Hello,

We are a start-up developing a wave-powered ship. Before anyone pays for a full-size one, they want to see it work. Please design a floating demonstrator: an articulated wave-energy catamaran whose two hulls pitch against each other and drive a generator. Harbour towns and technical colleges will run the first boats themselves, starting this season. We expect to need three a year.

It travels in our van, in a space 2.2 m long and 1.4 m wide, and may weigh 45 kg empty. It carries 5 kg of cargo on deck. People will sometimes put it down on a flat quay with the cargo still aboard, and it must survive that.

The hulls need at least 8° of free pitch either way. A steep wave can put 100 N m on the joint between them at the end of the swing. Spectators must see a wheel that keeps turning one way on both strokes. At a swing of 20° per second we want at least half a watt into the battery. One hull must be see-through, with a furnished cabin and adult figures at least 100 mm tall.

It must also come home by radio: a pull of 10 N, and half an hour at the motor's rated power. Our chargers are for 12 V lead batteries. It works in fresh water and in salt harbours, in sun and spray. Children will crowd round it, so moving parts must not trap fingers, and anyone must be able to stop the motor at once.

We aim at 15,000 euros a boat. A small model-making and prototype workshop will build it. It has no budget for moulds or dies, and its deburring drum takes nothing longer than 300 mm.

Please tell us plainly what you can't meet.

Kind regards

# The design

**Two hulls and what joins them**

I start with buoyancy. At the limits I have 45 kg of boat and 5 kg of cargo. Two 160 mm tubes, 1,330 long, hold only 53 litres, so they would float almost submerged. Two 240 mm tubes hold 120 litres. They also give 187 mm of headroom over a floor 70 below the axis, enough for a figure of 122. Moulded hulls would look finer, but they need moulds. So the hulls are stock tube with a 3 mm wall: clear acrylic for the cabin, PVC for the battery side. The bore of such tube varies, so its cross walls and end discs are cut to the measured bore.

The pointed ends are printed in resin, in halves with 3 mm walls. At six of each shape a year no mould pays. Each cone slides over a sponge ring and is held by four M3 screws.

Each hull carries its own half frame: a 40 x 40 slot profile along the seam, four aluminium ribs 4 thick, and a 6 mm plywood deck. Profiles and ribs are one set of parts turned end for end, except for one rib that carries the drive. Ribs and profiles are too long for the drum, so their edges are broken by machine. The mouths of the profile's slots still have to be brushed by hand.

The hinge is the hard joint. If a wave drops away under one hull, up to 27.5 kg hang 495 out: 270 N x 0.495 m = 134 N m across the pivot. A shaft in two bearings would have to find its span in the 48 mm between the profiles. At 40 apart each bearing would see 3.3 kN, and a solid shaft would block the way for a cable. I take a sealed slewing ring on edge, 120 in diameter and 34 wide. Its inner race has the worse bolt circle, six M6 at a radius of 28: 2 x 134 / (6 x 0.028) = 1.6 kN on the worst bolt, where even a soft A4-50 M6 bears 4.2 kN. The ring's own rating for 134 N m must still come from its maker. The generator's lead passes through the 36 mm bore.

The swing ends at 10° either way, on rubber sleeves 105 from the pivot. At the end of the swing their arm is 103, so 100 N m become 970 N. They act about 24 from the foot of a 20 mm aluminium post, which makes 23 N m and 30 MPa. For transport a pin locks the halves 432 from the pivot, where it holds 230 N.

**From 3 rpm to a wheel worth watching**

At 20° per second the hulls turn at 3.3 rpm, which is useless to a small generator. The simplest converter would let the generator run to and fro and rectify its current, but then the wheel reverses on every stroke. One clutch alone would waste half the strokes. Gearing at the pivot would need the whole step-up beside the ring and the stops.

So I take the motion off 330 ahead of the pivot. A link lifts a bar by about 57 either way, and the bar carries a rack along each side. The two 20-tooth pinions turn opposite ways, each through its own one-way clutch, and 60-tooth gears drive a 15-tooth shaft. The whole ratio is 330/10 x 4 = 132, so the wheel turns at about 440 rpm. Each rack is 141 long, which keeps it in mesh beyond both ends of the stroke.

A wave slap must not reach the teeth. Each drive gear is clamped with 555 N between two greased faces at a radius of 17. With a friction of 0.08 it slips at 2 x 555 x 0.08 x 0.017 = 1.5 N m. That is half the clutch's 3.1 N m, and it limits the rack to 150 N. The friction is my assumption, so every hub is set on the bench.

The pinions run in spray, so they are phosphor bronze against stainless racks. The clutches need hardened steel tracks, and these lie inside the pinions and the closed, greased case. The drive gears are acetal, since they see only 50 N at the teeth. The plates are laser-cut, with all bearing seats bored in one set-up, because they fix every gear centre.

The bar's ends have to be boxed in as well. With the 8 that the stops' rubber gives, its top rises 24 above the upright and its foot hangs 60 below the skirt, so flat plates there would be struck. A printed lid leaves it 28 on top, and a printed trough under the clear profile leaves it 64 below. The trough dips into waves and drains through three 6 mm holes.

The wheel runs in a cup printed in clear resin, 4 off its rim. An aluminium plate closes the way round behind it. Three screws free the cup, also to reach the grease cup.

**Getting home**

Two fixed propellers would steer without a rudder, but one motor would sit in the show cabin and I would pay for two drives. I choose one steerable pod on the grey half. The motor stays dry in a canister above the water and drives a 56 mm propeller through a vertical shaft and a mitre pair in oil. At 45 W an ideal disc of that size pulls 21 N, and I expect about 17. Steering has to hold the motor's reaction, 0.14 N m rated and 0.3 at its peak, plus the drag of the seals. The servo gives 1 N m continuously and 1.9 at most.

The pod sits 286 to one side of the centre line, so the boat will need some helm to run straight.

The 12 V, 7 Ah lead battery lies behind a gasketed hatch in the grey hull. The charging socket and a pull-out stop key sit in the lid, so charging doesn't open the hull. When the battery is full, an 8.2 ohm resistor under the lid takes the generator's power: 13.5² / 8.2 = 22 W at most. Leads from the generator, motor and servo enter through three keyed sockets high on the hull.

**Building and mending it**

The cabin is built as one insert and slid into its tube; so are the battery tray and the electronics box. Then come bands, end discs and cones. Ribs, profiles, pivot and deck follow. Their screws close the last holes in the hull's wall, so the leak test of each compartment waits for them. Then comes the converter from the bench, with the wheel's guard already on. The grey half joins last, with the link already hung on it, and then the guards go on. In service a cone comes off with four screws. The leg, fin and gear case drop out of the canister after two screws and one coupling screw. The battery comes out through the hatch, ashore only.

**What holds and what doesn't**

- Van space: met. 1,979 long of 2,200, and 1,252 wide of 1,400, over the edge of the hatch's lid.
- Mass: about 41 kg of 45 by estimate, without the covers and cage still to come; to be weighed with them.
- Cargo: met. 5 litres over at least 0.585 m² of waterplane sink it less than 9 mm on average, and about 17 if one hull carries it all, of some 165 above the water. In a 300 mm strip of deck, 49 N over 451 mm give 3 MPa, where plywood bears 20 or more.
- Put down loaded: the drive's skeg is the lowest point and takes about 451 N x 665/1,135 = 264 N. That is 6.6 MPa on the resin ledge under the leg. I expect it to survive, to be tested; two trestles under the hulls are the proper stand.
- Free pitch: met, 10° either way for the 8° asked.
- 100 N m at the stops: the post holds, as its alloy yields at 240 MPa. The M8 screw in its foot takes about 23 / 0.01 = 2.3 kN, and even an A4-50 one bears 7.7. The rubber's squeeze, about 2.5 mm by estimate, is to be tested.
- One-way wheel on both strokes: the two clutches give it one direction. Whether it coasts through every turn of the swing without a halt is to be tested.
- Half a watt: I estimate 1 W, to be tested.
- Cabin: met. Behind clear acrylic it has a galley, table, chair and locker, and the adults are 114 and 122 tall, over the 100 asked.
- 10 N pull: to be tested.
- Half an hour: the motor's 80 W draw 6.7 A at 12 V, so 7 Ah last 63 minutes on paper, and a lead battery gives perhaps 60% of that at this rate. To be tested.
- 12 V charging: met for lead chargers of up to 2 A, which the charging lead is laid out for. Please tell us what yours give.
- Water, salt and sun: drained hulls, stainless, and painted or lacquered resin. But profiles, pivot plates and canister are bare aluminium under stainless screws, which salt corrodes: they still need anodising, and insulating paste at the screws. Tightness and ageing are to be tested.
- Stopping the motor: missed. Within reach of the boat anyone can pull the key, but out on the water only the operator can stop it, by radio. So before release each boat needs a stop button on the quay, with a radio link of its own, that cuts the motor's supply, also when its signal is lost; the price is a boat that may then drift. Its receiver and a relay for the motor's 13 A peak still have to be chosen and given a place in the electronics box.
- Fingers: missed. Sheet metal covers the converter's gears and the edges round the link. The lid keeps hands from the pinions, the trough keeps them from the racks and the lower rollers, and the wheel has its clear cup. But the steering gears and the propeller are open to the hand. A small child's finger also fits the link's 11 mm slot and the 8 mm gap between skirt and trough, where the grey profile's lower edge comes down past it. The swing stops also lie in the open 60 mm seam between the decks. Hands must stay out until the lock pin is in, the stop key is out and the wheel stands still. Children won't keep to that, so before any boat is handed over the steering gears and stops need covers whose own gaps can't close on a finger, and the propeller a finger-proof cage. The link's slot and the gap over the trough have to be closed too, by something that still lets the link's foot pass, and its shape has to be worked out. A longer flat seam cover won't do for the stops: at the end of the swing their blocks rise 2.5 above its underside, so the shape of a raised one has to be worked out. The steering gears' cover has to let the leg drop out with its gear, and the cage has to turn with the pod. The cage costs thrust, so the 10 N pull is tested with it on. The model doesn't yet have the covers for the steering gears and stops, the closure of the link's slot and the gap, the cage, or the quay's stop button with its radio link.
- 15,000 euros: not costed. Stock tube, printed cones, shared frame parts and bought drives serve it, but parts and hours have to be priced before you order.
- First boats this season: not shown. It needs a dated plan for the missing guards, the quay's stop and the tests.

design.py (build123d, millimetres) builds the pieces and their assembly, and ends with product, the parts list, where each made piece names the folder of its shop programs. Its other words: bodies: what moves as one, the first standing still; joins: how the copies of a body hold; joints: a tree, each at 0 in the pose drawn; stops: copies that meet at the end of a range; loops: pins that close a linkage; couples: gears, screws, belts and cables; cables: drawn only; order: each copy with the way it comes from, and how far; show: about six seconds of the product at work; yearly: how many are made in a year; spec: the ratings, loads, sizes and flows of such a product; drives: what moves each axis; tools: tool points with their payload; balances: it walks, flies, swims or balances. Part 1 of 5:

FILE: design.py
"""Articulated wave-energy catamaran, floating demonstrator.

Two hulls pitch against each other on one slewing ring. A link works a double rack, two one-way
clutches in slip hubs turn its strokes into one-way rotation, and a flywheel drives the generator.
x runs aft, the clear hull lies at -y, and heights are taken from the keel line.
"""

import functools
import math
from bisect import bisect
from collections import defaultdict
from itertools import accumulate

from build123d import *


X, Y, Z = Vector(1, 0, 0), Vector(0, 1, 0), Vector(0, 0, 1)
LOW = (Align.CENTER, Align.CENTER, Align.MIN)
PITCH = {3: 0.5, 4: 0.7, 5: 0.8, 6: 1, 8: 1.25, 10: 1.5, 12: 1, 15: 1}  # M12 and M15 are fine, for three turns in a hull's wall
CLEARANCE = {3: 3.4, 4: 4.5, 5: 5.5, 6: 6.6, 8: 9}
HEAD_RATIO = 2.24  # ISO 10642 countersink, over the thread's diameter
LEAD_IN = 0.3
GLUE_GAP = 0.1

# ---------------------------------------------------------------- hulls
HULL_Y, TUBE_D, TUBE_LENGTH = 495, 240, 1330
TUBE_WALL = 3
TUBE_R, BORE_R, TUBE_END = TUBE_D / 2, TUBE_D / 2 - TUBE_WALL, TUBE_LENGTH / 2
TUBE_GAP, TUBE_HOLE_PLAY = 0.2, 1  # discs are cut this much under the tube's measured bore, slid in dry, screwed, and sealed with polyurethane
STATIONS = (-392, -73, 73, 392)  # bands, partitions and ribs
BAND_W, BAND_T, BAND_SEAM = 24, 3, 0.6
BAND_R = TUBE_R + GLUE_GAP + BAND_T
DECK_UNDER, DECK_T = 243, 6
DECK_TOP, HULL_Z = DECK_UNDER + DECK_T, DECK_UNDER - BAND_R
SADDLE_MIDDLE, SADDLE_SPAN, SADDLE_STEP = 58, 84, 24  # degrees inboard from the crown
SADDLE_ANGLES = [SADDLE_MIDDLE + k * SADDLE_STEP for k in (-1, 0, 1)]
SADDLE_T, SADDLE_EDGES = 3, (-12, 16)
SADDLE_R = BAND_R + SADDLE_T

# Cone rows: distance from the tube, half width, height, depth, fullness above, fullness below.
CONE_ROWS = {
    "bow": [(0, 120, 120, 120, 2, 2), (30, 120, 120, 120, 2, 2), (70, 118, 115, 119, 2, 2), (100, 115, 106, 117, 2.1, 2),
            (135, 111, 90, 115, 2.3, 2), (170, 105, 77, 112, 2.4, 2), (210, 94, 64, 107, 2.4, 2.1), (250, 75, 48, 100, 2.4, 2.2),
            (285, 50, 33, 91, 2.4, 2.3), (315, 23, 18, 79, 2.4, 2.5), (334, 4, 5, 66, 2.4, 3)],
    "stern": [(0, 120, 120, 120, 2, 2), (24, 120, 120, 120, 2, 2), (55, 116, 106, 118, 2, 2), (85, 109, 85, 116, 2.1, 2),
              (120, 98, 59, 112, 2.3, 2), (155, 86, 44, 107, 2.3, 2), (195, 70, 33, 101, 2.3, 2.1), (230, 53, 25, 94, 2.3, 2.2),
              (265, 34, 17, 85, 2.3, 2.3), (295, 16, 10, 74, 2.3, 2.5), (315, 4, 4, 62, 2.3, 3)],
}
# Windscreens: an apex below the axis, and half the outline on a plane above the roof.
SCREEN_APEX, SCREEN_LOW, SCREEN_PLANE = {"bow": 90, "stern": 70}, -30, 130
SCREEN_OUTLINE = {
    "bow": [(104, 0), (102, 36), (87, 71), (60, 96), (38, 125), (44, 160), (83, 182), (152, 167), (206, 112), (224, 50), (228, 0)],
    "stern": [(73, 0), (70, 48), (64, 94), (73, 139), (114, 164), (163, 126), (190, 60), (194, 0)],
}
CONE_WALL, SCREEN_T, SCREEN_LEDGE, CONE_BORE = 3, 1.5, 6, 235
LIP_X, LIP_H, LIP_T, LIP_PLAY = range(32, 201, 24), 3, 2, 0.35  # it locates the upper half
CONE_SCREW_AT, CONE_SCREW_ANGLES = 10, (-135, -45, 45, 135)
CONE_LEAD_IN, PRY_NOTCH, PRY_ANGLES = (1.3, 4), (2, 12), (-115, 115)  # the mouth's taper, and two notches for a screwdriver
PLUG_L, SPIGOT_L, SPIGOT_D, WEB_T, RECESS_D, RECESS_MOUTH = 15, 25, 234.6, 4, 212, (220, 11)  # bulkhead
COLLAR_D, COLLAR_LAND = 236.4, 1  # it stops the bulkhead on the tube's end, and tapers inside the cone's mouth
SEAL_AT, SEAL_CORD, SEAL_GROOVE_W = 19, 4, 5.5  # a sponge ring, squeezed 30%: a cone slides over it with about 100 N
SEAL_ROOT = CONE_BORE - 2 * 0.7 * SEAL_CORD
DRAIN_X, DRAIN_ANGLE, LIMBER_R = 625, 150, 14  # a plug in each end of a tube, above the keel line, and a limber hole in each cross wall
DRAIN_STEPS, DRAIN_HOLE, DRAIN_PLUG = [(15, 5), (26, 4)], 15.25, (10, 10)  # a flanged socket carries the plug's thread and its washer's flat seat
FAIRLEAD, FAIRLEAD_AT, STERN_STUD, STERN_STUD_X = (16, 8, 4), (315, 21), (10, 4), 13  # ornaments on the clear hull's cones
ARCH_AT, ARCH_W, ARCH_H, ARCH_R, PANE_LAP, PANE_T = (20, 22), 52, 118, 20, 5, 2
PARTITION_T, DOOR_R, DOOR_SIDES, DOOR_SILL, DOOR_CORNER, DOOR_T = 10, 98, (-84, 3), -62, 8, 2
FRAME_OPENING_R = 92  # frames of the grey hull
KNOB_AT, KNOB_STEPS = (14, -22), [(2.9, DOOR_T), (7, 4)]
FLOOR_TOP, FLOOR_T, FLOOR_W = -70, 4, 175
TAB_W, TAB_L, TAB_Y = 24, 4.5, 40  # floor tabs in the partitions
END_BAY = TUBE_END - PLUG_L - STATIONS[3] - PARTITION_T / 2
LONG_BAY = STATIONS[3] - STATIONS[2] - PARTITION_T
MID_BAY = 2 * STATIONS[2] - PARTITION_T
BAY_X = (STATIONS[2] + STATIONS[3]) / 2

# ---------------------------------------------------------------- cabin furniture
COUNTER, WALL_UNIT, GALLEY_BACK, GALLEY_WALL = (190, 34, 66), (88, 26, 44), 136, 2
WALL_UNIT_X, CUPBOARD_DOOR, MONITOR, MONITOR_AT = 46, (34, 34, 1.5), (36, 3, 30), (52, -30)
TABLE, TABLE_LEG = (120, 42, 50), 5
CHAIR, CHAIR_BACK, CHAIR_BAR = (30, 30, 32), 62, 4
LOCKER = (46, 36, 62)
FLOOR_BLOCK, FLOOR_BLOCKS_AT = (16, 10, 10), [(-640, -78), (-408, 15), (640, -78)]

# ---------------------------------------------------------------- hatch and electrics
HATCH_X, HATCH_ANGLE, HATCH_OPENING, HATCH_CORNER, HATCH_RIM = BAY_X, 68, (262, 76), 10, 14
HATCH_SEAT, HATCH_LID_T, KEY_D, INSERT = 124, 3, 16, (4.6, 8)
GASKET_T, GASKET_SET = 3, 2  # closed-cell foam; the inserts stand proud and stop the lid at a third's squeeze
HATCH_SCREWS = [(x, y) for x in range(-125, 126, 50) for y in (-45, 45)]
PORT_X, PORT_ANGLE = (270, 305, 340), 54  # hull sockets for generator, motor and servo, inboard from the crown
PORT_STEPS, PORT_HEX, LEAD_PLUG, LEAD_PLUG_AT = [(15, 12), (12, 10)], (19, 4), [(15, 14), (14, 22), (9, 6)], 6  # M12 circular connector, IEC 61076-2
BREATHER_X, CHARGE_X = 200, -45  # a breather on each hull lets out damp and the battery's gas
# The dump resistor hangs under the lid, which is its heat sink: the generator's 14 W warm it by 25 K.
DUMP, DUMP_X, DUMP_FOOT, DUMP_LUG, DUMP_SCREW = (49, 14, 15), 70, (9, 8, 2), (2.5, 10), (19.85, 10.7)  # the 50 W size in an aluminium case
AERIAL, AERIAL_X = (80, 12, 1.5), 540  # under the crown, aft of the deck and 165 above the water
# Rubber washers: outside, bore, free and squeezed thickness.
GLAND_WASHER, KEY_WASHER, PLUG_WASHER, PORT_WASHER = (17, 12, 2, 1.55), (22, KEY_D, 2, 1.6), (15, 10, 1.5, 1.2), (21, PORT_STEPS[0][0], 3, 2.25)
BATTERY, BATTERY_X, STRAP_X, STRAP_W, STRAP_T = (151, 65, 94), 179, (-40, 35), 20, 1.5
SHELF, SHELF_T, SHELF_FOOT, SHELF_CHEEK = (153, 80), 3, 14, (56, 10)  # the battery slides down it to the tray, between two cheeks
LOOP_RISE, LOOP_WINDOW = 26, (24, 72)
BOX, BOX_X, BOX_WALL, BOX_CORNER, BOX_LID_T, BOSS_D, PILOT_D = (124, 120, 60), 323, 2.5, 6, 3, 8, 2.4
BOX_PEGS, PEG_D, BOX_STRAP_X = [(x, y) for x in (-56, 56) for y in (-54, 54)], 4, 40
NOTCH, NOTCH_X = (72, 8), -14  # in the box's upper wall: the leads are laid in with their plugs on
BOARD, BOARD_Y, BOARD_Z = (104, 66, 1.6), -18, 10
BOARD_SCREWS = [(x, y) for x in (-47, 47) for y in (-28, 28)]
SOCKETS = {"battery": (-37, -1), "key": (-12, 15), "controller": (14, 14), "generator": (-34, -20), "receiver": (36, 22), "charge": (-25, 23),
           "dump": (4.5, -27)}
KEY_PEG_D, KEY_PEGS = 3, [(3.2, -6.2), (3.2, 6.2)]  # from the middle of the stop key's Mega-Fit header
CONTROLLER, CONTROLLER_AT, RECEIVER, RECEIVER_AT = (44, 32, 20), (-8, 37), (30, 22, 13), (36, 36)
ENTRIES = {"battery": -44, "generator": -35, "charge": -27, "key": -17, "motor": -4, "dump": 3.5, "servo": 10, "aerial": 17}  # along the notch
GROMMET_HOLE, GROMMET_NIP = 9, 0.5

# ---------------------------------------------------------------- half frames
SEAM, SPINE, SPINE_LENGTH = 24, 40, 824  # SEAM: centre plane to each spine
SPINE_OUT, SPINE_Y, SPINE_Z = SEAM + SPINE, SEAM + SPINE / 2, DECK_UNDER - SPINE / 2
SLOT_W, SLOT_LIP, SLOT_ROOM, SLOT_DEPTH, SPINE_BORE, SPINE_WALL = 8, 4.3, 20, 12.2, 6.8, 1.5  # slot 8 profile 40 x 40, light series
RIB_T, RIB_OFFSET, RIB_DEPTH, RIB_ARC = 4, 9, 55, (18, 98)
CENTRE_RIB_DEPTH, RIB_LIGHTENING = 108, [(190, -62, 64), (258, -66, 44)]
RIB_CABLE_HOLES, CABLE_HOLE = {"pivot": (70, -56), "pod": (222, -16)}, 18  # a lead's plug passes them
CORNER_LEGS, CORNER_T, CORNER_H, CORNER_RIB_HOLES, CORNER_SPINE_HOLE = (60, 40), 6, 36, (20, 50), 22
LOW_CORNER_Z = 160
CLIP_LEG, CLIP_T, CLIP_W, CLIP_HOLE, CLIP_Y = 20, 3, 20, 12, (183, 325)
END_RIB_FACE = STATIONS[3] + RIB_OFFSET + RIB_T
CLIP_X = (-END_RIB_FACE, END_RIB_FACE - RIB_T)  # the clips stand on the forward faces
DECK_IN, DECK_OUT = 30, 503
DECK_OUTLINE = [(-412, DECK_IN), (-434, 280), (-444, 382), (-446, DECK_OUT), (460, DECK_OUT), (412, 295), (412, DECK_IN)]
DECK_SPINE_SCREWS, SCORE_X, SCORE_Y, SCORE = (-205, 130, 370), (-58, 50), (80, 455), (1.5, 0.5)
RAIL, RAIL_T, CLEAR_RAIL_X, GREY_RAIL_X = (20, 8), 2, (-450, 462), (-515, 462)
BALL_X, BALL_D, BALL_NECK = (-500, -250, 0, 250), 14, (7, 6)
CLEAT_X, CLEAT_Y, CLEAT_POSTS = (-422, 425), 468, 18
BUTTONS, BUTTON = [(-330, 464), (172, 464)], (17, 11)
DRUM_AT, DRUM, DRUM_WALL, DRUM_PIN_ANGLE, DRUM_PIN = (372, -282), (70, 40), 5, 190, (5, 26)
SKYLIGHT_AT, SKYLIGHT = (235, 253), (56, 36, 12)
COVER, COVER_Y, COVER_SCREWS = (166, 48), -10, (-50, 50)
STEP_Y, STEP_Z, STEP, STEP_T, STEP_BACK, STEP_MESH, STEP_PITCH = 358, 206, (66, 40, 46), 1.5, 20, 4, 8
STEP_SCREWS = (-11, 11)
LOCK_PIN_X, LOCK_PIN, LOCK_THREAD, LOCK_KNURL = 200, (10, 62), (6, 10), 18

# ---------------------------------------------------------------- hull pivot
PIVOT_Z, SWING, POSE = 170, 10, -1
PLATE_T, RING_PILOT, PILOT_PLAY = 8, 1, 0.1
RING_D, RING_RACE, RING_BORE, RING_STEP = 120, 82, 36, 6
RING_FACE = SEAM - PLATE_T + RING_PILOT
OUTER_BOLTS = [(51 * math.cos(a), 51 * math.sin(a)) for a in (math.radians(30 + 60 * k) for k in range(6))]
INNER_BOLTS = [(28 * math.cos(a), 28 * math.sin(a)) for a in (math.radians(60 * k) for k in range(6))]
OUTER_GRIP = 19
WING, WING_BOLTS, PLATE_WAIST = 120, (-95, 95), 85
# Ashore, the lock pin is screwed through one lug into a socket in the other, under the aft end of the seam.
# The socket's body lies outboard, so that its flange passes the pin's lug 26 off and can't catch a finger.
LOCK_X, LOCK_DROP, LOCK_DEPTH = 432, 45, 10
SOCKET_STEPS, SOCKET_THREAD, SOCKET_NUT = [(16, 22), (24, 2)], (16, 1, 18), (24, 8)  # thread: size, pitch, length
LUG_LEGS, LUG_T, LUG_IN, LUG_X, LUG_BOLTS = (40, 60), 6, 14, (365, 450), (375, 400)
WING_UNDER = DECK_UNDER - SPINE - PIVOT_Z
LOW_CORNER_X = STATIONS[2] + RIB_OFFSET - CORNER_SPINE_HOLE
# A block on each wing meets 28 of its sleeve; 100 N m squeeze the rubber by about 2.5, and the other block then stays 2 under the seam cover.
STOP_X, STOP_D, STOP_CORE, STOP_L = 105, 30, 20, 38
STOP_BLOCK, STOP_BOLTS = (WING - PLATE_WAIST, 26, 22), (92, 113)
STOP_UP = (WING_UNDER - STOP_D / 2 - STOP_X * math.sin(math.radians(SWING))) / math.cos(math.radians(SWING))

# ---------------------------------------------------------------- converter
# Drawn as seen from the clear side: origin between the clutch shafts, third coordinate toward the wheel.
RACK_X, SHAFT_Z = -325, 306
CASE_FRONT, CASE_STEP, CASE_REAR, CASE_FOOT, CASE_LOW, CASE_TOP = -97, -27, 83, -55, 37.5, 89.5
UPRIGHT_HALF, UPRIGHT_TOP, UPRIGHT_DEPTH, UPRIGHT_T, TAIL = 53, 112, 37, 2, (-75, -101)
# A skirt on the upright and a guard aft of it reach below the grey spine's top in all of its swing, so that no edge closes on it.
# The link's foot runs between the two in a slot that is too narrow for an adult's finger, but not for a small child's
SKIRT_FOOT, SKIRT_RETURN, LINK_SLOT, LINK_SLOT_TOP, GUARD_END, GUARD_SCREW_Y = -150, 12, 11, 12, 82, (-3, -46)
# A lid and a trough close the upright's ends, clear of the bar's stroke and of the 8 more that the stops' rubber gives.
# The trough's brim stays 8 under the skirt, for the link's foot; its two ears fill the gaps between the skirt's returns and the inner plate
UPRIGHT_LID, UPRIGHT_LID_T, UPRIGHT_LID_SCREWS = (62, 34.5, 28), 2.5, (-48, 48)
TROUGH_DEPTH, TROUGH_T, TROUGH_BACK, TROUGH_BRIM, TROUGH_EAR, TROUGH_BOLTS = 114, 3, 20, -55, (-15.5, 8, 46), (-40, 40)
INNER_H, BAY, HOOD_T = SEAM - PLATE_T, 36, 1.5
OUTER_H = SEAM + BAY
OUTSIDE_H = OUTER_H + PLATE_T
SPINE_BOLTS = [(x, SPINE_Z - SHAFT_Z) for x in (-63, 69)]
POST_D, POST_SPIGOT, POST_CROSS = 12, (7, 3), 7
POST_IN = HOOD_T + POST_D / 2
POSTS = [(CASE_FRONT + POST_IN, CASE_LOW - POST_IN), (CASE_STEP + POST_IN, 65), (CASE_REAR - POST_IN, CASE_TOP - POST_IN),
         (CASE_REAR - POST_IN, -44), (CASE_FRONT + POST_IN, -46)]
PILLARS, PILLAR_D = [(-42, 101), (42, 101), (-42, 46)], 8
COVER_FRONT, GEAR_COVER_SCREWS = 25, [(34, 78), (38, -22)]
NAMEPLATE, NAMEPLATE_AT = (95, 27, 1), (-47, 21.5)
OIL_PLUGS, GREASE_AT, CAP_PLATE_AT = [(-43, -24), (3, -17)], (18, 21), (3, 63)
CAP_PLATE = [(-20, 19), (17, 7), (14, -12), (-14, -12)]
STRAP_PLATE, TRIM_T = (34, 20), 1
FOOT_ANGLE, FOOT_T, FOOT_LENGTH, FOOT_SCREWS = 15, 2, 72, (-72, -36)
MODULE, PINION_Z, WHEEL_Z, SMALL_Z, BACKLASH = 1, 20, 60, 15, 0.08  # gearing
RACK_PITCH_X, RACK_BACK, RACK_W, RACK_TEETH = 22.5, 11.5, 14, 45
RACK_LENGTH = RACK_TEETH * math.pi * MODULE
SHAFT_X, CENTRES = RACK_PITCH_X + PINION_Z * MODULE / 2, (WHEEL_Z + SMALL_Z) * MODULE / 2
CLUTCH_AT = [(-SHAFT_X, 0), (SHAFT_X, 0)]
IDLER_AT = (0, math.sqrt(CENTRES ** 2 - SHAFT_X ** 2))
OUTPUT_ANGLE = 60
OUTPUT_AT = (SHAFT_X + CENTRES * math.cos(math.radians(OUTPUT_ANGLE)), CENTRES * math.sin(math.radians(OUTPUT_ANGLE)))
# Sealed stainless bearings 608, 6900 and 685 C3: bore, inner ring, outside, width
BIG_BEARING, PINION_BEARING, SMALL_BEARING = (8, 12.5, 22, 7), (10, 13.8, 22, 6), (5, 6.9, 11, 5)
BIG_SEAT, SMALL_SEAT = BIG_BEARING[2] - 0.01, SMALL_BEARING[2] + 0.01  # N7; H7, in which the small outer rings slide
POCKET_DEPTH, RELIEF_D, RELIEF_DEPTH = 6, 18, 0.5
GEAR_H, GEAR_W, PINION_H = 46.5, 10, 1.6
CLUTCH, CLUTCH_H = (8, 12, 12), 40  # HF0812 drawn-cup roller clutch, inside the closed case; a bush at each end carries its hub
CLUTCH_SEAT, CLUTCH_BUSH, CLUTCH_BUSH_BORE = CLUTCH[1] - 0.02, (12.04, 6), 8.12  # N6, which sizes the drawn cup; the bush closes to 8.06 in it
BUSH_H = (24.1, 52.1)
# Slip hub: a nut and a disc spring clamp the drive gear with 555 N between the flange and a washer that is keyed on two flats.
# Both faces run greased (0.08) at a radius of 17, and slip at 1.5 N m, half the clutch's rating: 150 N in the rack.
HUB_H, HUB_STEPS, HUB_THREAD, HUB_NUT = 25, [(20, 30), (44, 3)], (20, 1, 19.5), (30, 10)  # thread: size, pitch, length
HUB_FLATS, SLIP_WASHER_T, SLIP_WASHER_PLAY = (18, 22.5), 2, 0.25  # flats: across, length
DISC_SPRING, DISC_SET = (40, 20.4, 1, 2.3), 0.35  # EN 16983 C 40: outside, bore, thickness, free height
CLIP_GROOVE, CLIP_H = (6, 0.8), 58.2  # DIN 6799-6
SMALL_TIP = (SMALL_Z + 2) * MODULE
PINION_STEPS, PINION_BORES = [((PINION_Z + 2) * MODULE, 12.5), (13, 3.9), (PINION_BEARING[0], 5.8)], [(7, 10.5), (8.02, 7.8)]
CLUTCH_SHAFT = [(7.04, 9.5), (8, 49.5)]  # a knurled seat, and the track
CLUTCH_SHAFT_H = PINION_H + sum(length for _, length in PINION_STEPS) - PINION_BORES[1][1] - CLUTCH_SHAFT[0][1]
IDLER_H, IDLER_STEPS = 18.5, [(8, 6.5), (11, 21.5), (SMALL_TIP, 11), (11, 1.5), (8, 6.5)]
OUTPUT_H, OUTPUT_STEPS = 37, [(6, 9.5), (SMALL_TIP, 11), (11, 7.5), (8, 49.5)]
CARTRIDGE_H, CARTRIDGE_PILOT, CARTRIDGE_D = 65, 26, 42
CARTRIDGE_STEPS, CARTRIDGE_BORES = [(CARTRIDGE_PILOT - 0.04, 3), (CARTRIDGE_D, 32)], [(BIG_SEAT, 7), (18, 14), (BIG_SEAT, 14)]
CARTRIDGE_SCREWS = [(18 * math.cos(a), 18 * math.sin(a)) for a in (math.radians(OUTPUT_ANGLE + 120 * k) for k in range(3))]
FLYWHEEL_H, FLYWHEEL_STEPS, FLYWHEEL_HOLES, BLOCK_R, BLOCK = 93, [(12, 8), (24, 9), (116, 5)], (-30, -18, 18, 30), 47, (14, 22, 8)
WHEEL_BACK_T, WHEEL_GUARD, WHEEL_GUARD_ROOM, WHEEL_GUARD_SCREW_R = 3, [(146, 4), (130, 46)], (124, 47), 69
GENERATOR, GENERATOR_PILOT, GENERATOR_PITCH, GENERATOR_REACH = (42.3, 48), (22, 2), 31, 20  # NEMA 17
GENERATOR_TURN, GENERATOR_COUPLING, LEAD_D, LEAD_CLIP_AT, LEAD_CLIP_TAB = -5, (16, 20, 3, 5), 4.5, (77, -24), (10, 2)
# The bar stays on its rollers and in mesh for 11 beyond its stroke; the stops' rubber gives 8.
BAR, BAR_TOP, BAR_PIN, RACK_SCREWS, BAR_WINDOW = (53, 216, 6), 72, 50, (-50, 0, 50), (2, 38, 16)
RACK_SCREW_X, RACK_MIDDLE = 16.5, BAR_TOP - RACK_LENGTH / 2
ROLLER_STEPS, ROLLER_BORE, ROLLER_SLEEVE = [(20, 4), (16, 6.1), (20, 4)], 9, [(14, 11.9), (8.92, 14.2)]
ROLLER_WASHER = (15, 5.3, 2)  # DIN 7349
ROLLERS = [(side * (BAR[0] / 2 + ROLLER_STEPS[1][0] / 2 + 0.05), y) for y in (-22, -72) for side in (-1, 1)]
LINK_Y, BALL_END, LINK_FOOT = 11, (11, 8, 18, 6, 27), [(16, 2), (9, 5.5)]  # M5 ball end: ball, its width, eye, its width, reach
# The link's lower end stands ahead of the bar's middle, so that its arc passes the aft rollers, and halfway between bar and upright
LINK_FOOT_X = RACK_X - 5
LINK_LENGTH = SHAFT_Z + BAR_PIN - SPINE_Z

# ---------------------------------------------------------------- propeller pod
POD_X, POD_Y = -470, 286
POD_BACK = -END_RIB_FACE - POD_X
CAN_D, CAN_WALL, CAN_Z, CAN_TOP = 56, 2, 111, 278
CAP, CAP_ROOF, CAP_SCREW_Z, ACCESS_Z, ACCESS_D, CAN_CABLE_Z = (66, 36), 4, 256, 158, 9, 238.5
BASE_Z, BASE_STEPS, BUSH_SEAT = 108, [(CAN_D, 3), (CAN_D - 2 * CAN_WALL - 0.1, 21)], 18
BASE_SEAL_Z, BASE_CORD, BASE_SCREW_Z = 114.5, 2, 119.5  # an O-ring, and two screws above it
CAN_SLOT, CAN_SLOT_Z, CAN_SLOT_ANGLES, CAN_SLOT_END = (7, 1), 131, (-112, -58), 10  # blind, so that the canister stays tight
BUSH_STEPS, LEG_D, LEG_SEAL_CORD = [(24, 1), (BUSH_SEAT + 0.08, 10.3)], 14, 2.5
BUSH_BORE = LEG_D + 0.1  # it closes by 0.08 in its seat
MOUNT_Z, MOUNT, MOUNT_BORE, MOUNT_TOP, MOUNT_SCREW_Z, MOUNT_SCREW_ANGLES = 132, (51.8, 36), 37, 4, 158, (55, 125)
MOTOR, MOTOR_PILOT, MOTOR_SCREWS, MOTOR_REACH = (42, 66.5), (17.5, 4.5), (-14.5, 14.5), 21.5  # brushless, with the face of a size 775
MOTOR_COUPLING = (19, 25, 4, 4)  # diameter, length, its set screws' thread and their distance from the ends
# The propeller's tips run 61 under water, 1.1 of its diameter, and below a plate that keeps the air from them
PROP_Z, BEVEL_BACK, BEVEL_Z, BEVEL_MODULE, BEVEL_FACE = -17, 12.5, 15, 0.8, 2.8
AIR_PLATE, AIR_PLATE_T, AIR_PLATE_GAP, AIR_PLATE_CORNER = [(-46, 12), (10, 42), (84, 42)], 4, 3, 10
LEG_Z = PROP_Z + BEVEL_BACK
STEER_Z, STEER_GEAR_Z, STEER_W, STEER_HUB, STEER_PLAY = 48, 101, 6, (24, 13), 0.2
FIN_TOP, LEG_TOP, LEG_SHANK_D, LEG_TOE, LEG_BORE = STEER_GEAR_Z - STEER_HUB[1], 136, 17, (16, 14), 9.5
LEG_STEPS = [(LEG_TOE[0] - 0.05, LEG_TOE[1]), (LEG_SHANK_D - 0.05, FIN_TOP - LEG_Z - LEG_TOE[1]), (LEG_D - 0.05, LEG_TOP - FIN_TOP)]
# The fin slides on over an O-ring in the leg's toe, and two set screws enter dimples in the shank
TOE_SEAL_AT, TOE_CORD, TOE_TAPER, FIN_SCREW, FIN_SCREW_Z, DIMPLE = 8.5, 1.5, (12, 13.5), (5, 16), (28, 42), (5.1, 1.2)
FIN_INSERT, FIN_INSERT_X = (8, 12), 11  # they run in bonded inserts
LEG_GROOVE, LEG_CLIP, LEG_CLIP_Z = (13.4, 1.1), (17.6, 1), 133.1  # DIN 471-14; without it the leg comes out downward, with fin and gear
BEVEL_SEAT, SPINDLE_D, END_FLOAT = (4.02, 7.5), 5.008, 0.1  # a knurled seat; m5, a press fit that the bearings' C3 clearance allows; a shaft holds its bearings this much further apart than their seats do
JOURNAL, SPINDLE_EDGE = (SPINDLE_D, SMALL_BEARING[3]), 0.2
DRIVE_SHAFT = [BEVEL_SEAT, JOURNAL, (6.5, LEG_TOP - LEG_Z - 2 * JOURNAL[1] + END_FLOAT), JOURNAL, (4.98, 9.4)]
CARRIER_SPAN, PROP_SEAL = 13.5, (5, 12, 4)  # between the bearings; a lip seal's shaft, outside and width
PROP_SHAFT = [BEVEL_SEAT, JOURNAL, (4.9, CARRIER_SPAN + END_FLOAT), JOURNAL, (6.5, 0.8), (PROP_SEAL[0], 24.1)]
SPLINE_D, SPLINE_ROOT, SPLINE_TEETH, CHIP_ROOM = 6, 5.5, 25, 0.6  # the 25-tooth spline of a standard servo
SERVO, SERVO_Z, SERVO_OFFSET, SERVO_LUG, SERVO_SCREWS = (20, 40, 38), 112, 10, (8, 2.5, 54), [(x, y) for x in (-5, 5) for y in (-24, 24)]
# Fin rows: height, half length, half thickness. The skeg guards the propeller, and bears the bows if the boat is set down off its trestles.
FIN_ROWS = [(PROP_Z - 36, 14, 3), (PROP_Z - 18, 23, 5), (PROP_Z, 33, 8.5), (PROP_Z + 16, 38, 11), (16, 39, 11), (35, 39, 11), (54, 39, 11),
            (66, 37, 11), (76, 31, 11), (82, 23, 11), (85, 14, 10.5)]
TORPEDO_D, TORPEDO_X, GEAR_ROOM_D, GEAR_ROOM_X, FIN_BOSS_D, BEVEL_WAY = 30, (-42, 40), 20, -9, 23, 13.6  # under water
FILLER_FLAT, FILLER_WAY, FILLER_WASHER = 9, 3, (7, 3.2, 0.5)  # the gears run in 4 ml of SAE 90 marine gear oil, filled and drained at the nose
GEAR_MOUTH_D, GEAR_TAPER_X = 22, (20, 22.75)  # the O-ring passes the screw holes untouched, and a 20 degree taper leads it in
CARRIER_STEPS = [(GEAR_ROOM_D - 0.05, 10.5), (GEAR_MOUTH_D - 0.1, 17), (TORPEDO_D, 6)]
CARRIER_BORES = [(SMALL_SEAT, JOURNAL[1]), (7.5, CARRIER_SPAN), (SMALL_SEAT, JOURNAL[1] + 1.5), (PROP_SEAL[1] - 0.02, 8.5)]
CARRIER_SEAL_X, CARRIER_SCREW_X, CARRIER_SCREW_SUNK, CARRIER_CORD = 17, 26.5, 1.1, 1.5
PROP_X, PROP_D, PROP_HUB, PROP_PITCH, PROP_BLADES, PROP_PIN_X = 47.5, 56, (14, 16), 45, 3, 55
BLADE_ROWS = [(5, 9, 2.4), (10, 14, 2.3), (16, 19, 2.1), (21, 18, 1.8), (25, 13, 1.5), (PROP_D / 2 - 0.5, 6, 1.3)]  # radius, chord, thickness
CRADLE_T, CRADLE_HALF_ANGLE, CRADLE_Z, CLAMP_Z, CLAMP = 4, 30, (122.5, 212), (140, 149, 184, 193), (4.6, 0.5)
POD_SCREWS, POD_WEBS, POD_WEB_T, POD_FOOT = [(-47, 168), (37, 200)], (MOUNT_SCREW_Z, 202), 12, (-10, 46, 4)
POD_BOLT = (5, 50)  # through rib, bracket and canister into the motor mount: it sets the pod's height and turn
CHEEK, CHEEK_AT, CHEEK_HOLE, CHEEK_HOLE_Z = (106, 22, 5), (31, -26, 163), 4, 205

# The skeg's toe is the lowest point of the boat.
LIFT = (POD_X - FIN_ROWS[0][1]) * math.sin(math.radians(POSE)) - PIVOT_Z - (FIN_ROWS[0][0] - PIVOT_Z) * math.cos(math.radians(POSE))


# ================================================================ drawing helpers
def polar(r, angle):
    return r * math.cos(math.radians(angle)), r * math.sin(math.radians(angle))


def radial(x, angle, r=1.0):
    """A point round a hull's axis, the angle taken from the crown toward +y."""
    return Vector(x, r * math.sin(math.radians(angle)), r * math.cos(math.radians(angle)))


def length_of(steps):
    return sum(length for _, length in steps)


def half_outline(points):
    """The face between the z axis and (radius, z) points."""
    corners = [(0, points[0][1]), *points, (0, points[-1][1])]
    corners = [p for k, p in enumerate(corners) if k == 0 or math.dist(p, corners[k - 1]) > 1e-9]
    return Face(Wire.make_polygon([(r, 0, z) for r, z in corners]))


def shaft_line(steps, start=0.0, edge=LEAD_IN):
    """The (radius, z) corners of a shaft from (diameter, length) steps, with each outer edge chamfered."""
    points, z = [], start
    for k, (d, length) in enumerate(steps):
        r = d / 2
        before, after = (steps[i][0] / 2 if 0 <= i < len(steps) else 0 for i in (k - 1, k + 1))
        points += [(r - edge, z), (r, z + edge)] if edge and r - before > edge else [(r, z)]
        z += length
        points += [(r, z - edge), (r - edge, z)] if edge and r - after > edge else [(r, z)]
    return points


def bore_line(steps, start=0.0, mouths=(True, True), edge=LEAD_IN):
    """The corners of a stepped bore, with a lead-in at each open mouth."""
    levels = list(accumulate((length for _, length in steps), initial=start))
    points = [(d / 2, z) for (d, _), a, b in zip(steps, levels, levels[1:]) for z in (a, b)]
    (r0, z0), (r1, z1) = points[0], points[-1]
    first = [(r0 + edge, z0), (r0, z0 + edge)] if mouths[0] else points[:1]
    last = [(r1, z1 - edge), (r1 + edge, z1)] if mouths[1] else points[-1:]
    return first + points[1:-1] + last


def stepped(steps, start=0.0):
    return half_outline(shaft_line(steps, start))


def bored(steps, start=0.0, mouths=(True, True)):
    return half_outline(bore_line(steps, start, mouths))


def ring_groove(bore, cord):
    """Root diameter and width of the groove for an O-ring that seals in that bore, squeezed by a fifth."""
    return bore - 2 * 0.8 * cord, round(1.35 * cord, 1)


def hole(at, along, d, depth, sink=0.0, ream=False):
    """A drilled hole, to that depth at its full diameter; sink is the countersink's diameter."""
    return {"at": Vector(at), "along": Vector(along), "d": d, "depth": depth, "sink": sink, "ream": ream, "tap": 0}


def sunk(at, along, m, depth):
    """Clearance hole and countersink for an ISO 10642 screw."""
    return hole(at, along, CLEARANCE[m], depth, sink=HEAD_RATIO * m)


def tapped(at, along, m, depth, through=False):
    """A thread of that depth; the tap runs out of a through hole, and the drill goes past the tap."""
    thread = depth + 2.5 * PITCH[m] * through
    return {**hole(at, along, round(m - PITCH[m], 1), thread + 2.5 * PITCH[m]), "tap": m, "tap_depth": thread}


def drills(holes):
    """The solids that these holes take away."""
    tools = []
    for h in holes:
        r, mouth = h["d"] / 2, (h["tap"] or h["d"]) / 2
        points = [(h["sink"] / 2 + 0.5, -0.5), (mouth, h["sink"] / 2 - mouth)] if h["sink"] else [(mouth, -0.5)]
        points += [(mouth, h["tap_depth"]), (r, h["tap_depth"])] if h["tap"] else []
        points += [(r, h["depth"]), (0, h["depth"] + 0.6 * r)]
        face = Face(Wire.make_polygon([(0, 0, -0.5), *((x, 0, z) for x, z in points)]))
        tools.append(Plane(h["at"], x_dir=None if h["along"].X else X, z_dir=h["along"]) * Solid.revolve(face, 360, Axis.Z))
    return tools


def flank(teeth, module, backlash, count=6):
    """One involute flank as (radius, angle from the tooth's middle), from the root to the tip."""
    pitch, pressure = teeth * module / 2, math.radians(20)
    base, root, tip = pitch * math.cos(pressure), pitch - 1.25 * module, pitch + module
    involute = lambda r: math.tan(a := math.acos(min(base / r, 1))) - a
    half = (math.pi * module / 2 - backlash) / (2 * pitch) + involute(pitch)
    low = max(base, root + 0.25 * module)
    radii = [low + (tip - low) * (k / (count - 1)) ** 1.3 for k in range(count)]
    return [(root, half - involute(low) + 0.15 * module / root), *((r, half - involute(r)) for r in radii)]


def gear_outline(teeth):
    """A spur gear's face, with a tooth on +x."""
    side, edges = flank(teeth, MODULE, BACKLASH), []
    for k in range(teeth):
        middle, step = 2 * math.pi * k / teeth, 2 * math.pi / teeth
        at = lambda r, a: Vector(r * math.cos(middle + a), r * math.sin(middle + a))
        up, down = [at(r, -a) for r, a in side], [at(r, a) for r, a in side[::-1]]
        edges += [Edge.make_line(*up[:2]), Edge.make_spline(up[1:]), Edge.make_three_point_arc(up[-1], at(side[-1][0], 0), down[0]),
                  Edge.make_spline(down[:-1]), Edge.make_line(*down[-2:]),
                  Edge.make_three_point_arc(down[-1], at(side[0][0], step / 2), at(side[0][0], step - side[0][1]))]
    return Face(Wire(edges))


def folded(points, thickness, radius):
    """Section of a bent strip on the xy plane: points run along one face, the metal lies to their left."""
    ways = [(Vector(b) - Vector(a)).normalized() for a, b in zip(points, points[1:])]
    lefts = [Z.cross(way) for way in ways]
    shifts = [lefts[0], *(a + b for a, b in zip(lefts, lefts[1:])), lefts[-1]]
    near, far = [Vector(p) for p in points], [Vector(p) + s * thickness for p, s in zip(points, shifts)]
    face = Face(Wire.make_polygon(near + far[::-1]))
    for k in range(1, len(points) - 1):
        inside, outside = (far[k], near[k]) if ways[k - 1].cross(ways[k]).Z > 0 else (near[k], far[k])
        for corner, r in ((inside, radius), (outside, radius + thickness)):
            face = face.fillet_2d(r, [face.vertices().sort_by_distance(corner)[0]])
    return face


def angle_outline(legs, thickness):
    """Section of an angle with its heel at the origin."""
    (a, b), t = legs, thickness
    return Face(Wire.make_polygon([(0, 0), (a, 0), (a, t), (t, t), (t, b), (0, b)]))


def row_at(rows, x):
    """The row at x, on curves that pass through the given rows and never overshoot them."""
    rates = [[(v - u) / (b[0] - a[0]) for u, v in zip(a, b)] for a, b in zip(rows, rows[1:])]
    slopes = [rates[0], *([2 * p * q / (p + q) if p * q > 0 else 0 for p, q in zip(a, b)] for a, b in zip(rates, rates[1:])), rates[-1]]
    k = min(max(bisect([row[0] for row in rows], x) - 1, 0), len(rows) - 2)
    h = rows[k + 1][0] - rows[k][0]
    t = (x - rows[k][0]) / h
    return [(1 + 2 * t) * (1 - t) ** 2 * a + t * (1 - t) ** 2 * h * p + t * t * (3 - 2 * t) * b + t * t * (t - 1) * h * q
            for a, b, p, q in zip(rows[k], rows[k + 1], slopes[k], slopes[k + 1])]


def arch(x, half, rim, crown, fullness):
    """Half a hull section at x: from the rim at that height, over the crown and back."""
    turns = [k * math.pi / 400 for k in range(401)]
    fine = [Vector(x, half * math.copysign(abs(math.cos(t)) ** (2 / fullness), math.cos(t)),
                   rim + (crown - rim) * (abs(math.sin(t)) ** (2 / fullness) if 0 < k < 400 else 0)) for k, t in enumerate(turns)]
    run = [0, *accumulate((b - a).length for a, b in zip(fine, fine[1:]))]
    spots = [(bisect(run, s := run[-1] * k / 12) - 1, s) for k in range(1, 12)]
    points = [fine[0], *(fine[i] + (fine[i + 1] - fine[i]) * ((s - run[i]) / (run[i + 1] - run[i])) for i, s in spots), fine[-1]]
    ways = [Z * math.copysign(run[-1] / 12, way * (crown - rim)) for way in (1, -1)]
    return Wire([Edge.make_spline(points, ways, parameters=list(range(13)), scale=False), Edge.make_line(points[-1], points[0])])


@functools.cache
def cone_body(end, side, wall=0.0):
    """The upper (1) or lower (-1) half of a cone; with a wall, the room inside it."""
    rows, (high, full) = CONE_ROWS[end], ((2, 4) if side > 0 else (3, 5))

    def inset(x):
        row, ahead = row_at(rows, x), row_at(rows, x + 1)
        return [row[i] - wall * math.hypot(1, ahead[i] - row[i]) for i in (1, high)] + [row[full]]

    first, last = (-1 if wall else 0), rows[-1][0]
    while wall and min(inset(last)[:2]) < 6:
        last -= 1
    stations = [first + (last - first) * k / 23 for k in range(24)]
    return Solid.make_loft([arch(x, w, -side * bool(wall), side * h, n) for x in stations for w, h, n in [inset(max(x, 0))]])


def screen_cutter(end, inset):
    """A pyramid through the windscreen's outline, which meets the skin nearly square."""
    half = [Vector(x, y) for x, y in SCREEN_OUTLINE[end]]
    ring = half + [Vector(p.X, -p.Y) for p in half[-2:0:-1]]
    ring = [p - Z.cross(ring[(k + 1) % len(ring)] - ring[k - 1]).normalized() * inset + Z * SCREEN_PLANE for k, p in enumerate(ring)]
    apex = Vector(SCREEN_APEX[end], 0, SCREEN_LOW)
    return Solid.make_loft([Wire(Edge.make_spline([apex + (p - apex) * share for p in ring], periodic=True)) for share in (0.3, 1)], ruled=True)


def limb(joints):
    """Tapered rods and balls through (x, y, z, radius) joints."""
    parts = [Pos(*joint[:3]) * Rot(25, 35, 0) * Solid.make_sphere(joint[3] + 0.4) for joint in joints]
    for a, b in zip(joints, joints[1:]):
        way = Vector(b[:3]) - Vector(a[:3])
        parts.append(Solid.make_cone(a[3], b[3], way.length, Plane(a[:3], z_dir=way)))
    return parts


def ovals(rows):
    """Level ellipses from (height, half length, half width) rows."""
    return [Face(Wire(Edge.make_ellipse(a, b, Plane.XY.offset(z)))) for z, a, b in rows]


# ================================================================ hulls
def tube_holes(inboard, turn=0, ports=()):
    """Plain holes for saddle screws, rail screws and drains, threads above the water for breather and sockets; inboard is the frame's side."""
    wall = lambda x, a: (radial(x, inboard * a - turn, TUBE_R), -radial(0, inboard * a - turn))
    spots = [(x, a, 5) for x in STATIONS for a in SADDLE_ANGLES] + [(x, 0, 4) for x in STATIONS]
    threads = [(BREATHER_X, PORT_ANGLE, 12), *((x, PORT_ANGLE, PORT_STEPS[0][0]) for x in ports)]
    return ([hole(*wall(x, a), CLEARANCE[m] + TUBE_HOLE_PLAY, TUBE_WALL + 2) for x, a, m in spots]
            + [hole(*wall(x, DRAIN_ANGLE), DRAIN_HOLE, TUBE_WALL + 2) for x in (-DRAIN_X, DRAIN_X)]
            + [tapped(*wall(x, a), m, TUBE_WALL + 0.5, through=True) for x, a, m in threads])


CLEAR_TUBE_HOLES, GREY_TUBE_HOLES = tube_holes(1), tube_holes(-1, HATCH_ANGLE, PORT_X)


def hull_tube(holes):
    with BuildPart() as tube:
        with BuildSketch(Plane.YZ):
            Circle(TUBE_R)
            Circle(BORE_R, mode=Mode.SUBTRACT)
        extrude(amount=TUBE_END, both=True)
        add(drills(holes), mode=Mode.SUBTRACT)
    return tube.part


def make_clear_tube():
    return hull_tube(CLEAR_TUBE_HOLES)


def make_grey_tube():
    """Drawn with its hatch opening on top."""
    blank = hull_tube(GREY_TUBE_HOLES)
    with BuildPart() as tube:
        add(blank)
        with BuildSketch(), Locations((HATCH_X, 0)):
            RectangleRounded(*HATCH_OPENING, HATCH_CORNER)
        extrude(amount=TUBE_D, mode=Mode.SUBTRACT)
    return tube.part


def make_drain_socket():
    """Tapped through; spigot and flange are bedded in polyurethane"""
    return turned(DRAIN_STEPS, [(DRAIN_PLUG[0], length_of(DRAIN_STEPS))], mouths=(False, False))


def rolled_strip(outer, thickness, edges, span, holes):
    """A strip rolled about x, lying evenly to both sides of the crown; holes are (angle, diameter)."""
    with BuildPart() as strip:
        with BuildSketch(Plane((0, 0, 0), x_dir=X, z_dir=X.cross(radial(0, span / 2)))):
            with Locations((edges[0], outer - thickness)):
                Rectangle(edges[1] - edges[0], thickness, align=Align.MIN)
        revolve(axis=Axis.X, revolution_arc=span)
        if holes:
            add(drills([hole(radial(0, a, outer), -radial(0, a), d, thickness + 1) for a, d in holes]), mode=Mode.SUBTRACT)
    return strip.part


BAND_SPAN = 360 - math.degrees(BAND_SEAM / BAND_R)
BAND_HOLES = [(0, CLEARANCE[4]), *((a, CLEARANCE[5]) for a in SADDLE_ANGLES)]
SADDLE_HOLES = [(a - SADDLE_MIDDLE, CLEARANCE[5]) for a in SADDLE_ANGLES]


def make_end_band():
    return rolled_strip(BAND_R, BAND_T, (-BAND_W / 2, BAND_W / 2), BAND_SPAN, [])


def make_frame_band():
    return rolled_strip(BAND_R, BAND_T, (-BAND_W / 2, BAND_W / 2), BAND_SPAN, BAND_HOLES)


def cone_lip(end, way):
    """The lip inside one rim of a lower half."""
    near, far = CONE_WALL + LIP_PLAY, CONE_WALL + LIP_PLAY + LIP_T
    section, wires = [(CONE_WALL / 2, -0.6), (near, -0.6), (near, LIP_H), (far, LIP_H), (far, -LIP_H), (CONE_WALL / 2, -3 * LIP_H)], []
    for x in LIP_X:
        half, ahead = (row_at(CONE_ROWS[end], at)[1] for at in (x, x + 1))
        wires.append(Wire.make_polygon([(x, way * (half - inset * math.hypot(1, ahead - half)), z) for inset, z in section]))
    return Solid.make_loft(wires)


def cone_shell(end, side):
    skin, room = cone_body(end, side), cone_body(end, side, CONE_WALL)
    angles = [a for a in CONE_SCREW_ANGLES if side * radial(0, a).Z > 0]
    screws = [sunk(radial(CONE_SCREW_AT, a, TUBE_R), -radial(0, a), 3, CONE_WALL + 1) for a in angles]
    burrs = [hole(radial(CONE_SCREW_AT, a, CONE_BORE / 2), radial(0, a), CLEARANCE[3] - 0.2, 1, CLEARANCE[3] + 2 * LEAD_IN) for a in angles]
    r, (flare, taper) = CONE_BORE / 2, CONE_LEAD_IN
    with BuildPart() as shell:
        add(skin)
        add(room, mode=Mode.SUBTRACT)
        with BuildSketch():
            Polygon((-2, 0), (SPIGOT_L + 1, 0), (SPIGOT_L + 1, r), (taper, r), (-2, r + flare * (taper + 2) / taper), align=None)
        revolve(axis=Axis.X, mode=Mode.SUBTRACT)
        add(drills(screws), mode=Mode.SUBTRACT)
        add(drills(burrs), mode=Mode.SUBTRACT)
        if side > 0:
            add(screen_cutter(end, SCREEN_LEDGE), mode=Mode.SUBTRACT)
            add(screen_cutter(end, 0) - cone_body(end, 1, SCREEN_T + GLUE_GAP), mode=Mode.SUBTRACT)
        else:
            add([cone_lip(end, way) for way in (-1, 1)])
            with Locations(*(Rot(-a, 0, 0) * Pos(0, 0, TUBE_R) for a in PRY_ANGLES)):
                Box(2 * PRY_NOTCH[0], PRY_NOTCH[1], 4 * CONE_WALL, mode=Mode.SUBTRACT)
    return shell.part


def windscreen(end):
    with BuildPart() as screen:
        add(cone_body(end, 1))
        add(screen_cutter(end, 0.4), mode=Mode.INTERSECT)
        add(cone_body(end, 1, SCREEN_T), mode=Mode.SUBTRACT)
    return screen.part


def make_bow_top():
    return cone_shell("bow", 1)


def make_bow_bottom():
    return cone_shell("bow", -1)


def make_bow_screen():
    return windscreen("bow")


def make_stern_top():
    return cone_shell("stern", 1)


def make_stern_bottom():
    return cone_shell("stern", -1)


def make_stern_screen():
    return windscreen("stern")


def make_bow_fairlead():
    """An eye whose feet follow the bow's crown."""
    (outside, bore, width), skin = FAIRLEAD, Pos(0, 0, GLUE_GAP) * cone_body("bow", 1)
    with BuildPart() as eye:
        with BuildSketch(Plane.XZ), Locations(FAIRLEAD_AT):
            Circle(outside / 2)
            Circle(bore / 2, mode=Mode.SUBTRACT)
        extrude(amount=width / 2, both=True)
        add(skin, mode=Mode.SUBTRACT)
    return eye.part

def make_stern_stud():
    """Its underside follows the stern cone's crown."""
    (d, height), skin = STERN_STUD, Pos(-STERN_STUD_X, 0, GLUE_GAP - TUBE_R) * cone_body("stern", 1)
    with BuildPart() as stud:
        with Locations((0, 0, -1)):
            Cylinder(d / 2, height + 1, align=LOW)
        fillet(stud.edges().sort_by(Axis.Z)[-1], height - 1)
        add(skin, mode=Mode.SUBTRACT)
    return stud.part


PLAIN_LINE = shaft_line([(2 * (BORE_R - TUBE_GAP), PLUG_L), (SPIGOT_D, SPIGOT_L)], -PLUG_L, edge=1)
BULKHEAD_LINE = [*PLAIN_LINE[:3], (COLLAR_D / 2, 0), (COLLAR_D / 2, COLLAR_LAND), (SPIGOT_D / 2, CONE_LEAD_IN[1]), *PLAIN_LINE[-2:]]
RECESS_LINE = bore_line([(RECESS_D, PLUG_L + SPIGOT_L - WEB_T - RECESS_MOUTH[1]), RECESS_MOUTH], WEB_T - PLUG_L, (False, True), edge=1)
# The upper two are drilled through: with their screws out they let air into the cone as it is drawn off.
BULKHEAD_HOLES = [tapped((*polar(SPIGOT_D / 2, 90 - a), CONE_SCREW_AT), (*polar(-1, 90 - a), 0), 3, 8) | ({"depth": 13} if abs(a) < 90 else {})
                  for a in CONE_SCREW_ANGLES]


def make_bulkhead():
    with BuildPart() as bulkhead:
        revolve(half_outline(BULKHEAD_LINE), Axis.Z)
        revolve(half_outline(RECESS_LINE), Axis.Z, mode=Mode.SUBTRACT)
        with BuildSketch(Plane.XZ), Locations((SEAL_ROOT / 2, SEAL_AT)):
            Rectangle(SEAL_CORD, SEAL_GROOVE_W, align=(Align.MIN, Align.CENTER))
        revolve(axis=Axis.Z, mode=Mode.SUBTRACT)
        add(drills(BULKHEAD_HOLES), mode=Mode.SUBTRACT)
    return bulkhead.part


def arch_outline(lap=0):
    with BuildSketch() as outline:
        with Locations(ARCH_AT):
            Rectangle(ARCH_W + 2 * lap, ARCH_H + 2 * lap)
        fillet(outline.vertices().group_by(Axis.Y)[-1], ARCH_R + lap)
        fillet(outline.vertices().group_by(Axis.Y)[0], 5 + lap)
    return outline.sketch


def make_door_bulkhead():
    blank, doorway = make_bulkhead(), arch_outline()
    with BuildPart() as bulkhead:
        add(blank)
        extrude(doorway, -PLUG_L, mode=Mode.SUBTRACT)
    return bulkhead.part


def make_door_pane():
    outline = arch_outline(PANE_LAP)
    with BuildPart() as pane:
        extrude(outline, PANE_T)
    return pane.part


def doorway_outline(sides, radius=DOOR_R):
    with BuildSketch() as outline:
        with Locations((sides[0], DOOR_SILL)):
            Rectangle(sides[1] - sides[0], TUBE_D, align=Align.MIN)
        Circle(radius, mode=Mode.INTERSECT)
        fillet(outline.vertices(), DOOR_CORNER)
    return outline.sketch


PARTITION_R, PARTITION_LEAD_IN = BORE_R - TUBE_GAP, 1
PARTITION_HOLES = [tapped((*polar(PARTITION_R, 90 - a), PARTITION_T / 2), (*polar(-1, 90 - a), 0), m, depth)
                   for a, m, depth in [(0, 4, 12), *((a, 5, 17) for a in SADDLE_ANGLES)]]


def cross_wall(doorway, lean=0):
    """+x is inboard, and the upper face enters the tube first; the doorway and the floor's slots may lean outboard."""
    with BuildPart() as wall:
        with BuildSketch(Plane.XY.rotated((0, 0, lean))):
            Circle(PARTITION_R)
            add(doorway, mode=Mode.SUBTRACT)
            with Locations(*((way * TAB_Y, FLOOR_TOP - FLOOR_T / 2) for way in (-1, 1))):
                SlotCenterToCenter(TAB_W, FLOOR_T + 2 * GLUE_GAP, mode=Mode.SUBTRACT)
        extrude(amount=PARTITION_T)
        chamfer(wall.faces().sort_by(Axis.Z)[-1].outer_wire().edges(), PARTITION_LEAD_IN)
        with Locations((0, -PARTITION_R, 0)):
            Cylinder(LIMBER_R, PARTITION_T, align=LOW, mode=Mode.SUBTRACT)
        add(drills(PARTITION_HOLES), mode=Mode.SUBTRACT)
    return wall.part


def make_partition():
    return cross_wall(doorway_outline(DOOR_SIDES))


def make_hull_frame():
    return cross_wall(doorway_outline((-TUBE_R, TUBE_R), FRAME_OPENING_R), HATCH_ANGLE)


def make_door():
    """It lies open against the inboard half of its partition."""
    outline = doorway_outline((DOOR_SIDES[1] + 1, -DOOR_SIDES[0] + 6))
    with BuildPart() as door:
        with BuildSketch():
            add(outline)
            with Locations(KNOB_AT):
                Circle(KNOB_STEPS[0][0] / 2 + GLUE_GAP, mode=Mode.SUBTRACT)
        extrude(amount=DOOR_T)
    return door.part


KNOB_LINE = shaft_line(KNOB_STEPS, edge=0.5)


def make_door_knob():
    with BuildPart() as knob:
        revolve(half_outline(KNOB_LINE), Axis.Z)
    return knob.part


def floor_panel(length, tab_ends, slots=()):
    with BuildPart() as panel:
        with BuildSketch():
            Rectangle(length, FLOOR_W)
            with Locations(*((end * length / 2, way * TAB_Y) for end in tab_ends for way in (-1, 1))):
                Rectangle(2 * TAB_L, TAB_W)
            with Locations(*slots):
                if slots:
                    SlotCenterToCenter(STRAP_W, FLOOR_T, mode=Mode.SUBTRACT)
        extrude(amount=FLOOR_T)
    return panel.part


def make_end_floor():
    return floor_panel(END_BAY, [-1])


def make_cabin_floor():
    return floor_panel(LONG_BAY, [-1, 1])


def make_middle_floor():
    return floor_panel(MID_BAY, [-1, 1])


def make_battery_tray():
    straps = [(BATTERY_X + x, BATTERY[1]) for x in STRAP_X] + [(BOX_X + BOX_STRAP_X, BOX[1])]
    blank = floor_panel(LONG_BAY, [-1, 1], [(x - BAY_X, way * (width + FLOOR_T) / 2) for x, width in straps for way in (-1, 1)])
    with BuildPart() as tray:
        add(blank)
        with BuildSketch(), Locations((BATTERY_X - BAY_X, 0)):
            RectangleRounded(*LOOP_WINDOW, 2)
        extrude(amount=FLOOR_T, mode=Mode.SUBTRACT)
    return tray.part


def make_battery_shelf():
    """The battery's lower side bears on the face y = 0, and the tray is at z = 0"""
    (length, height), (reach, toe) = SHELF, SHELF_CHEEK
    with BuildPart() as shelf:
        with BuildSketch(Plane.YZ):
            Polygon((-reach, 0), (SHELF_FOOT, 0), (SHELF_FOOT, SHELF_T), (SHELF_T, SHELF_FOOT), (SHELF_T, height), (-toe, height), (-reach, toe), align=None)
        extrude(amount=length / 2 + SHELF_T, both=True)
        Box(length, reach, height, align=(Align.CENTER, Align.MAX, Align.MIN), mode=Mode.SUBTRACT)
    return shelf.part


# ================================================================ furniture and figures
def make_galley():
    """Counter, back panel, wall unit and monitor; the back is at y = 0."""
    back = (Align.CENTER, Align.MAX, Align.MIN)
    with BuildPart() as galley:
        Box(*COUNTER, align=back)
        with Locations((0, -GALLEY_WALL, 0)):
            Box(*(size - 2 * GALLEY_WALL for size in COUNTER), align=back, mode=Mode.SUBTRACT)
        with Locations((0, 0, COUNTER[2])):
            Box(COUNTER[0] + 4, COUNTER[1] + 2, GALLEY_WALL, align=back)
        with Locations((0, -COUNTER[1], 8)), GridLocations(36, 0, 5, 1):
            Box(32, 2, 50, align=LOW)
        with Locations((WALL_UNIT_X, 0, COUNTER[2])):
            Box(WALL_UNIT[0], 3, GALLEY_BACK - COUNTER[2], align=back)
        with Locations((WALL_UNIT_X, 0, GALLEY_BACK - WALL_UNIT[2])):
            Box(*WALL_UNIT, align=back)
            with Locations((0, -3, GALLEY_WALL)):
                Box(WALL_UNIT[0] - 4 * GALLEY_WALL - 16, WALL_UNIT[1], WALL_UNIT[2] - 4 * GALLEY_WALL, align=back, mode=Mode.SUBTRACT)
        with Locations((*MONITOR_AT, COUNTER[2] + GALLEY_WALL)):
            Box(*MONITOR, align=back)
            with Locations((0, -MONITOR[1], 3)):
                Box(MONITOR[0] - 6, 2, MONITOR[2] - 6, align=LOW, mode=Mode.SUBTRACT)
    return galley.part


def make_cupboard_door():
    with BuildPart() as door:
        with BuildSketch():
            RectangleRounded(*CUPBOARD_DOOR[:2], 1)
            with Locations((CUPBOARD_DOOR[0] / 2 - 5, 0)):
                Circle(1.25, mode=Mode.SUBTRACT)
        extrude(amount=CUPBOARD_DOOR[2])
    return door.part


def make_table():
    with BuildPart() as table:
        with BuildSketch(Plane.XY.offset(TABLE[2])):
            RectangleRounded(*TABLE[:2], 6)
        extrude(amount=-4)
        with GridLocations(TABLE[0] - 16, TABLE[1] - 12, 2, 2):
            Box(TABLE_LEG, TABLE_LEG, TABLE[2] - 1, align=LOW)
    return table.part


def make_chair():
    """The back is at -x."""
    span = CHAIR[0] - CHAIR_BAR
    with BuildPart() as chair:
        with Locations((0, 0, CHAIR[2] - 3)):
            Box(*CHAIR[:2], 3, align=LOW)
        with GridLocations(span, span, 2, 2):
            Box(CHAIR_BAR, CHAIR_BAR, CHAIR[2], align=LOW)
        with Locations((0, 0, 10)), GridLocations(0, span, 1, 2):
            Box(span, 2.5, 2.5, align=LOW)
        with Locations((-span / 2, 0, 0)):
            with GridLocations(0, span, 1, 2):
                Box(CHAIR_BAR, CHAIR_BAR, CHAIR_BACK, align=LOW)
            with Locations((0, 0, 12), (0, 0, CHAIR_BACK - 16), (0, 0, CHAIR_BACK - 5)):
                Box(2.5, span, 5)
    return chair.part


def make_locker():
    with BuildPart() as locker:
        Box(*LOCKER, align=LOW)
        fillet(locker.edges().filter_by(Axis.Z), 2)
        Box(*(size - 2 * GALLEY_WALL for size in LOCKER), align=LOW, mode=Mode.SUBTRACT)
        with Locations((0, -LOCKER[1] / 2, 5)):
            Box(LOCKER[0] - 10, 1.6, LOCKER[2] - 10, align=LOW, mode=Mode.SUBTRACT)
    return locker.part


def make_floor_block():
    with BuildPart() as block:
        Box(*FLOOR_BLOCK, align=LOW)
    return block.part


def figure(trunk, limbs, head, feet):
    """A figure that faces +x: trunk rows, arms and legs as joints, a head (x, z, radius) and two soles."""
    with BuildPart() as body:
        loft(ovals(trunk))
        for joints in [*limbs, [(0, 0, trunk[-1][0] - 3, 2.6), (head[0], 0, head[1], 2.4)]]:
            for part in limb(joints):
                add(part)
        with Locations((head[0], 0, head[1])):
            Sphere(head[2])
        with BuildSketch(), Locations(*feet):
            SlotOverall(15, 7.4)
        extrude(amount=4.5)
    return body.part


def both_sides(joints):
    return [[(x, way * y, z, r) for x, y, z, r in joints] for way in (-1, 1)]
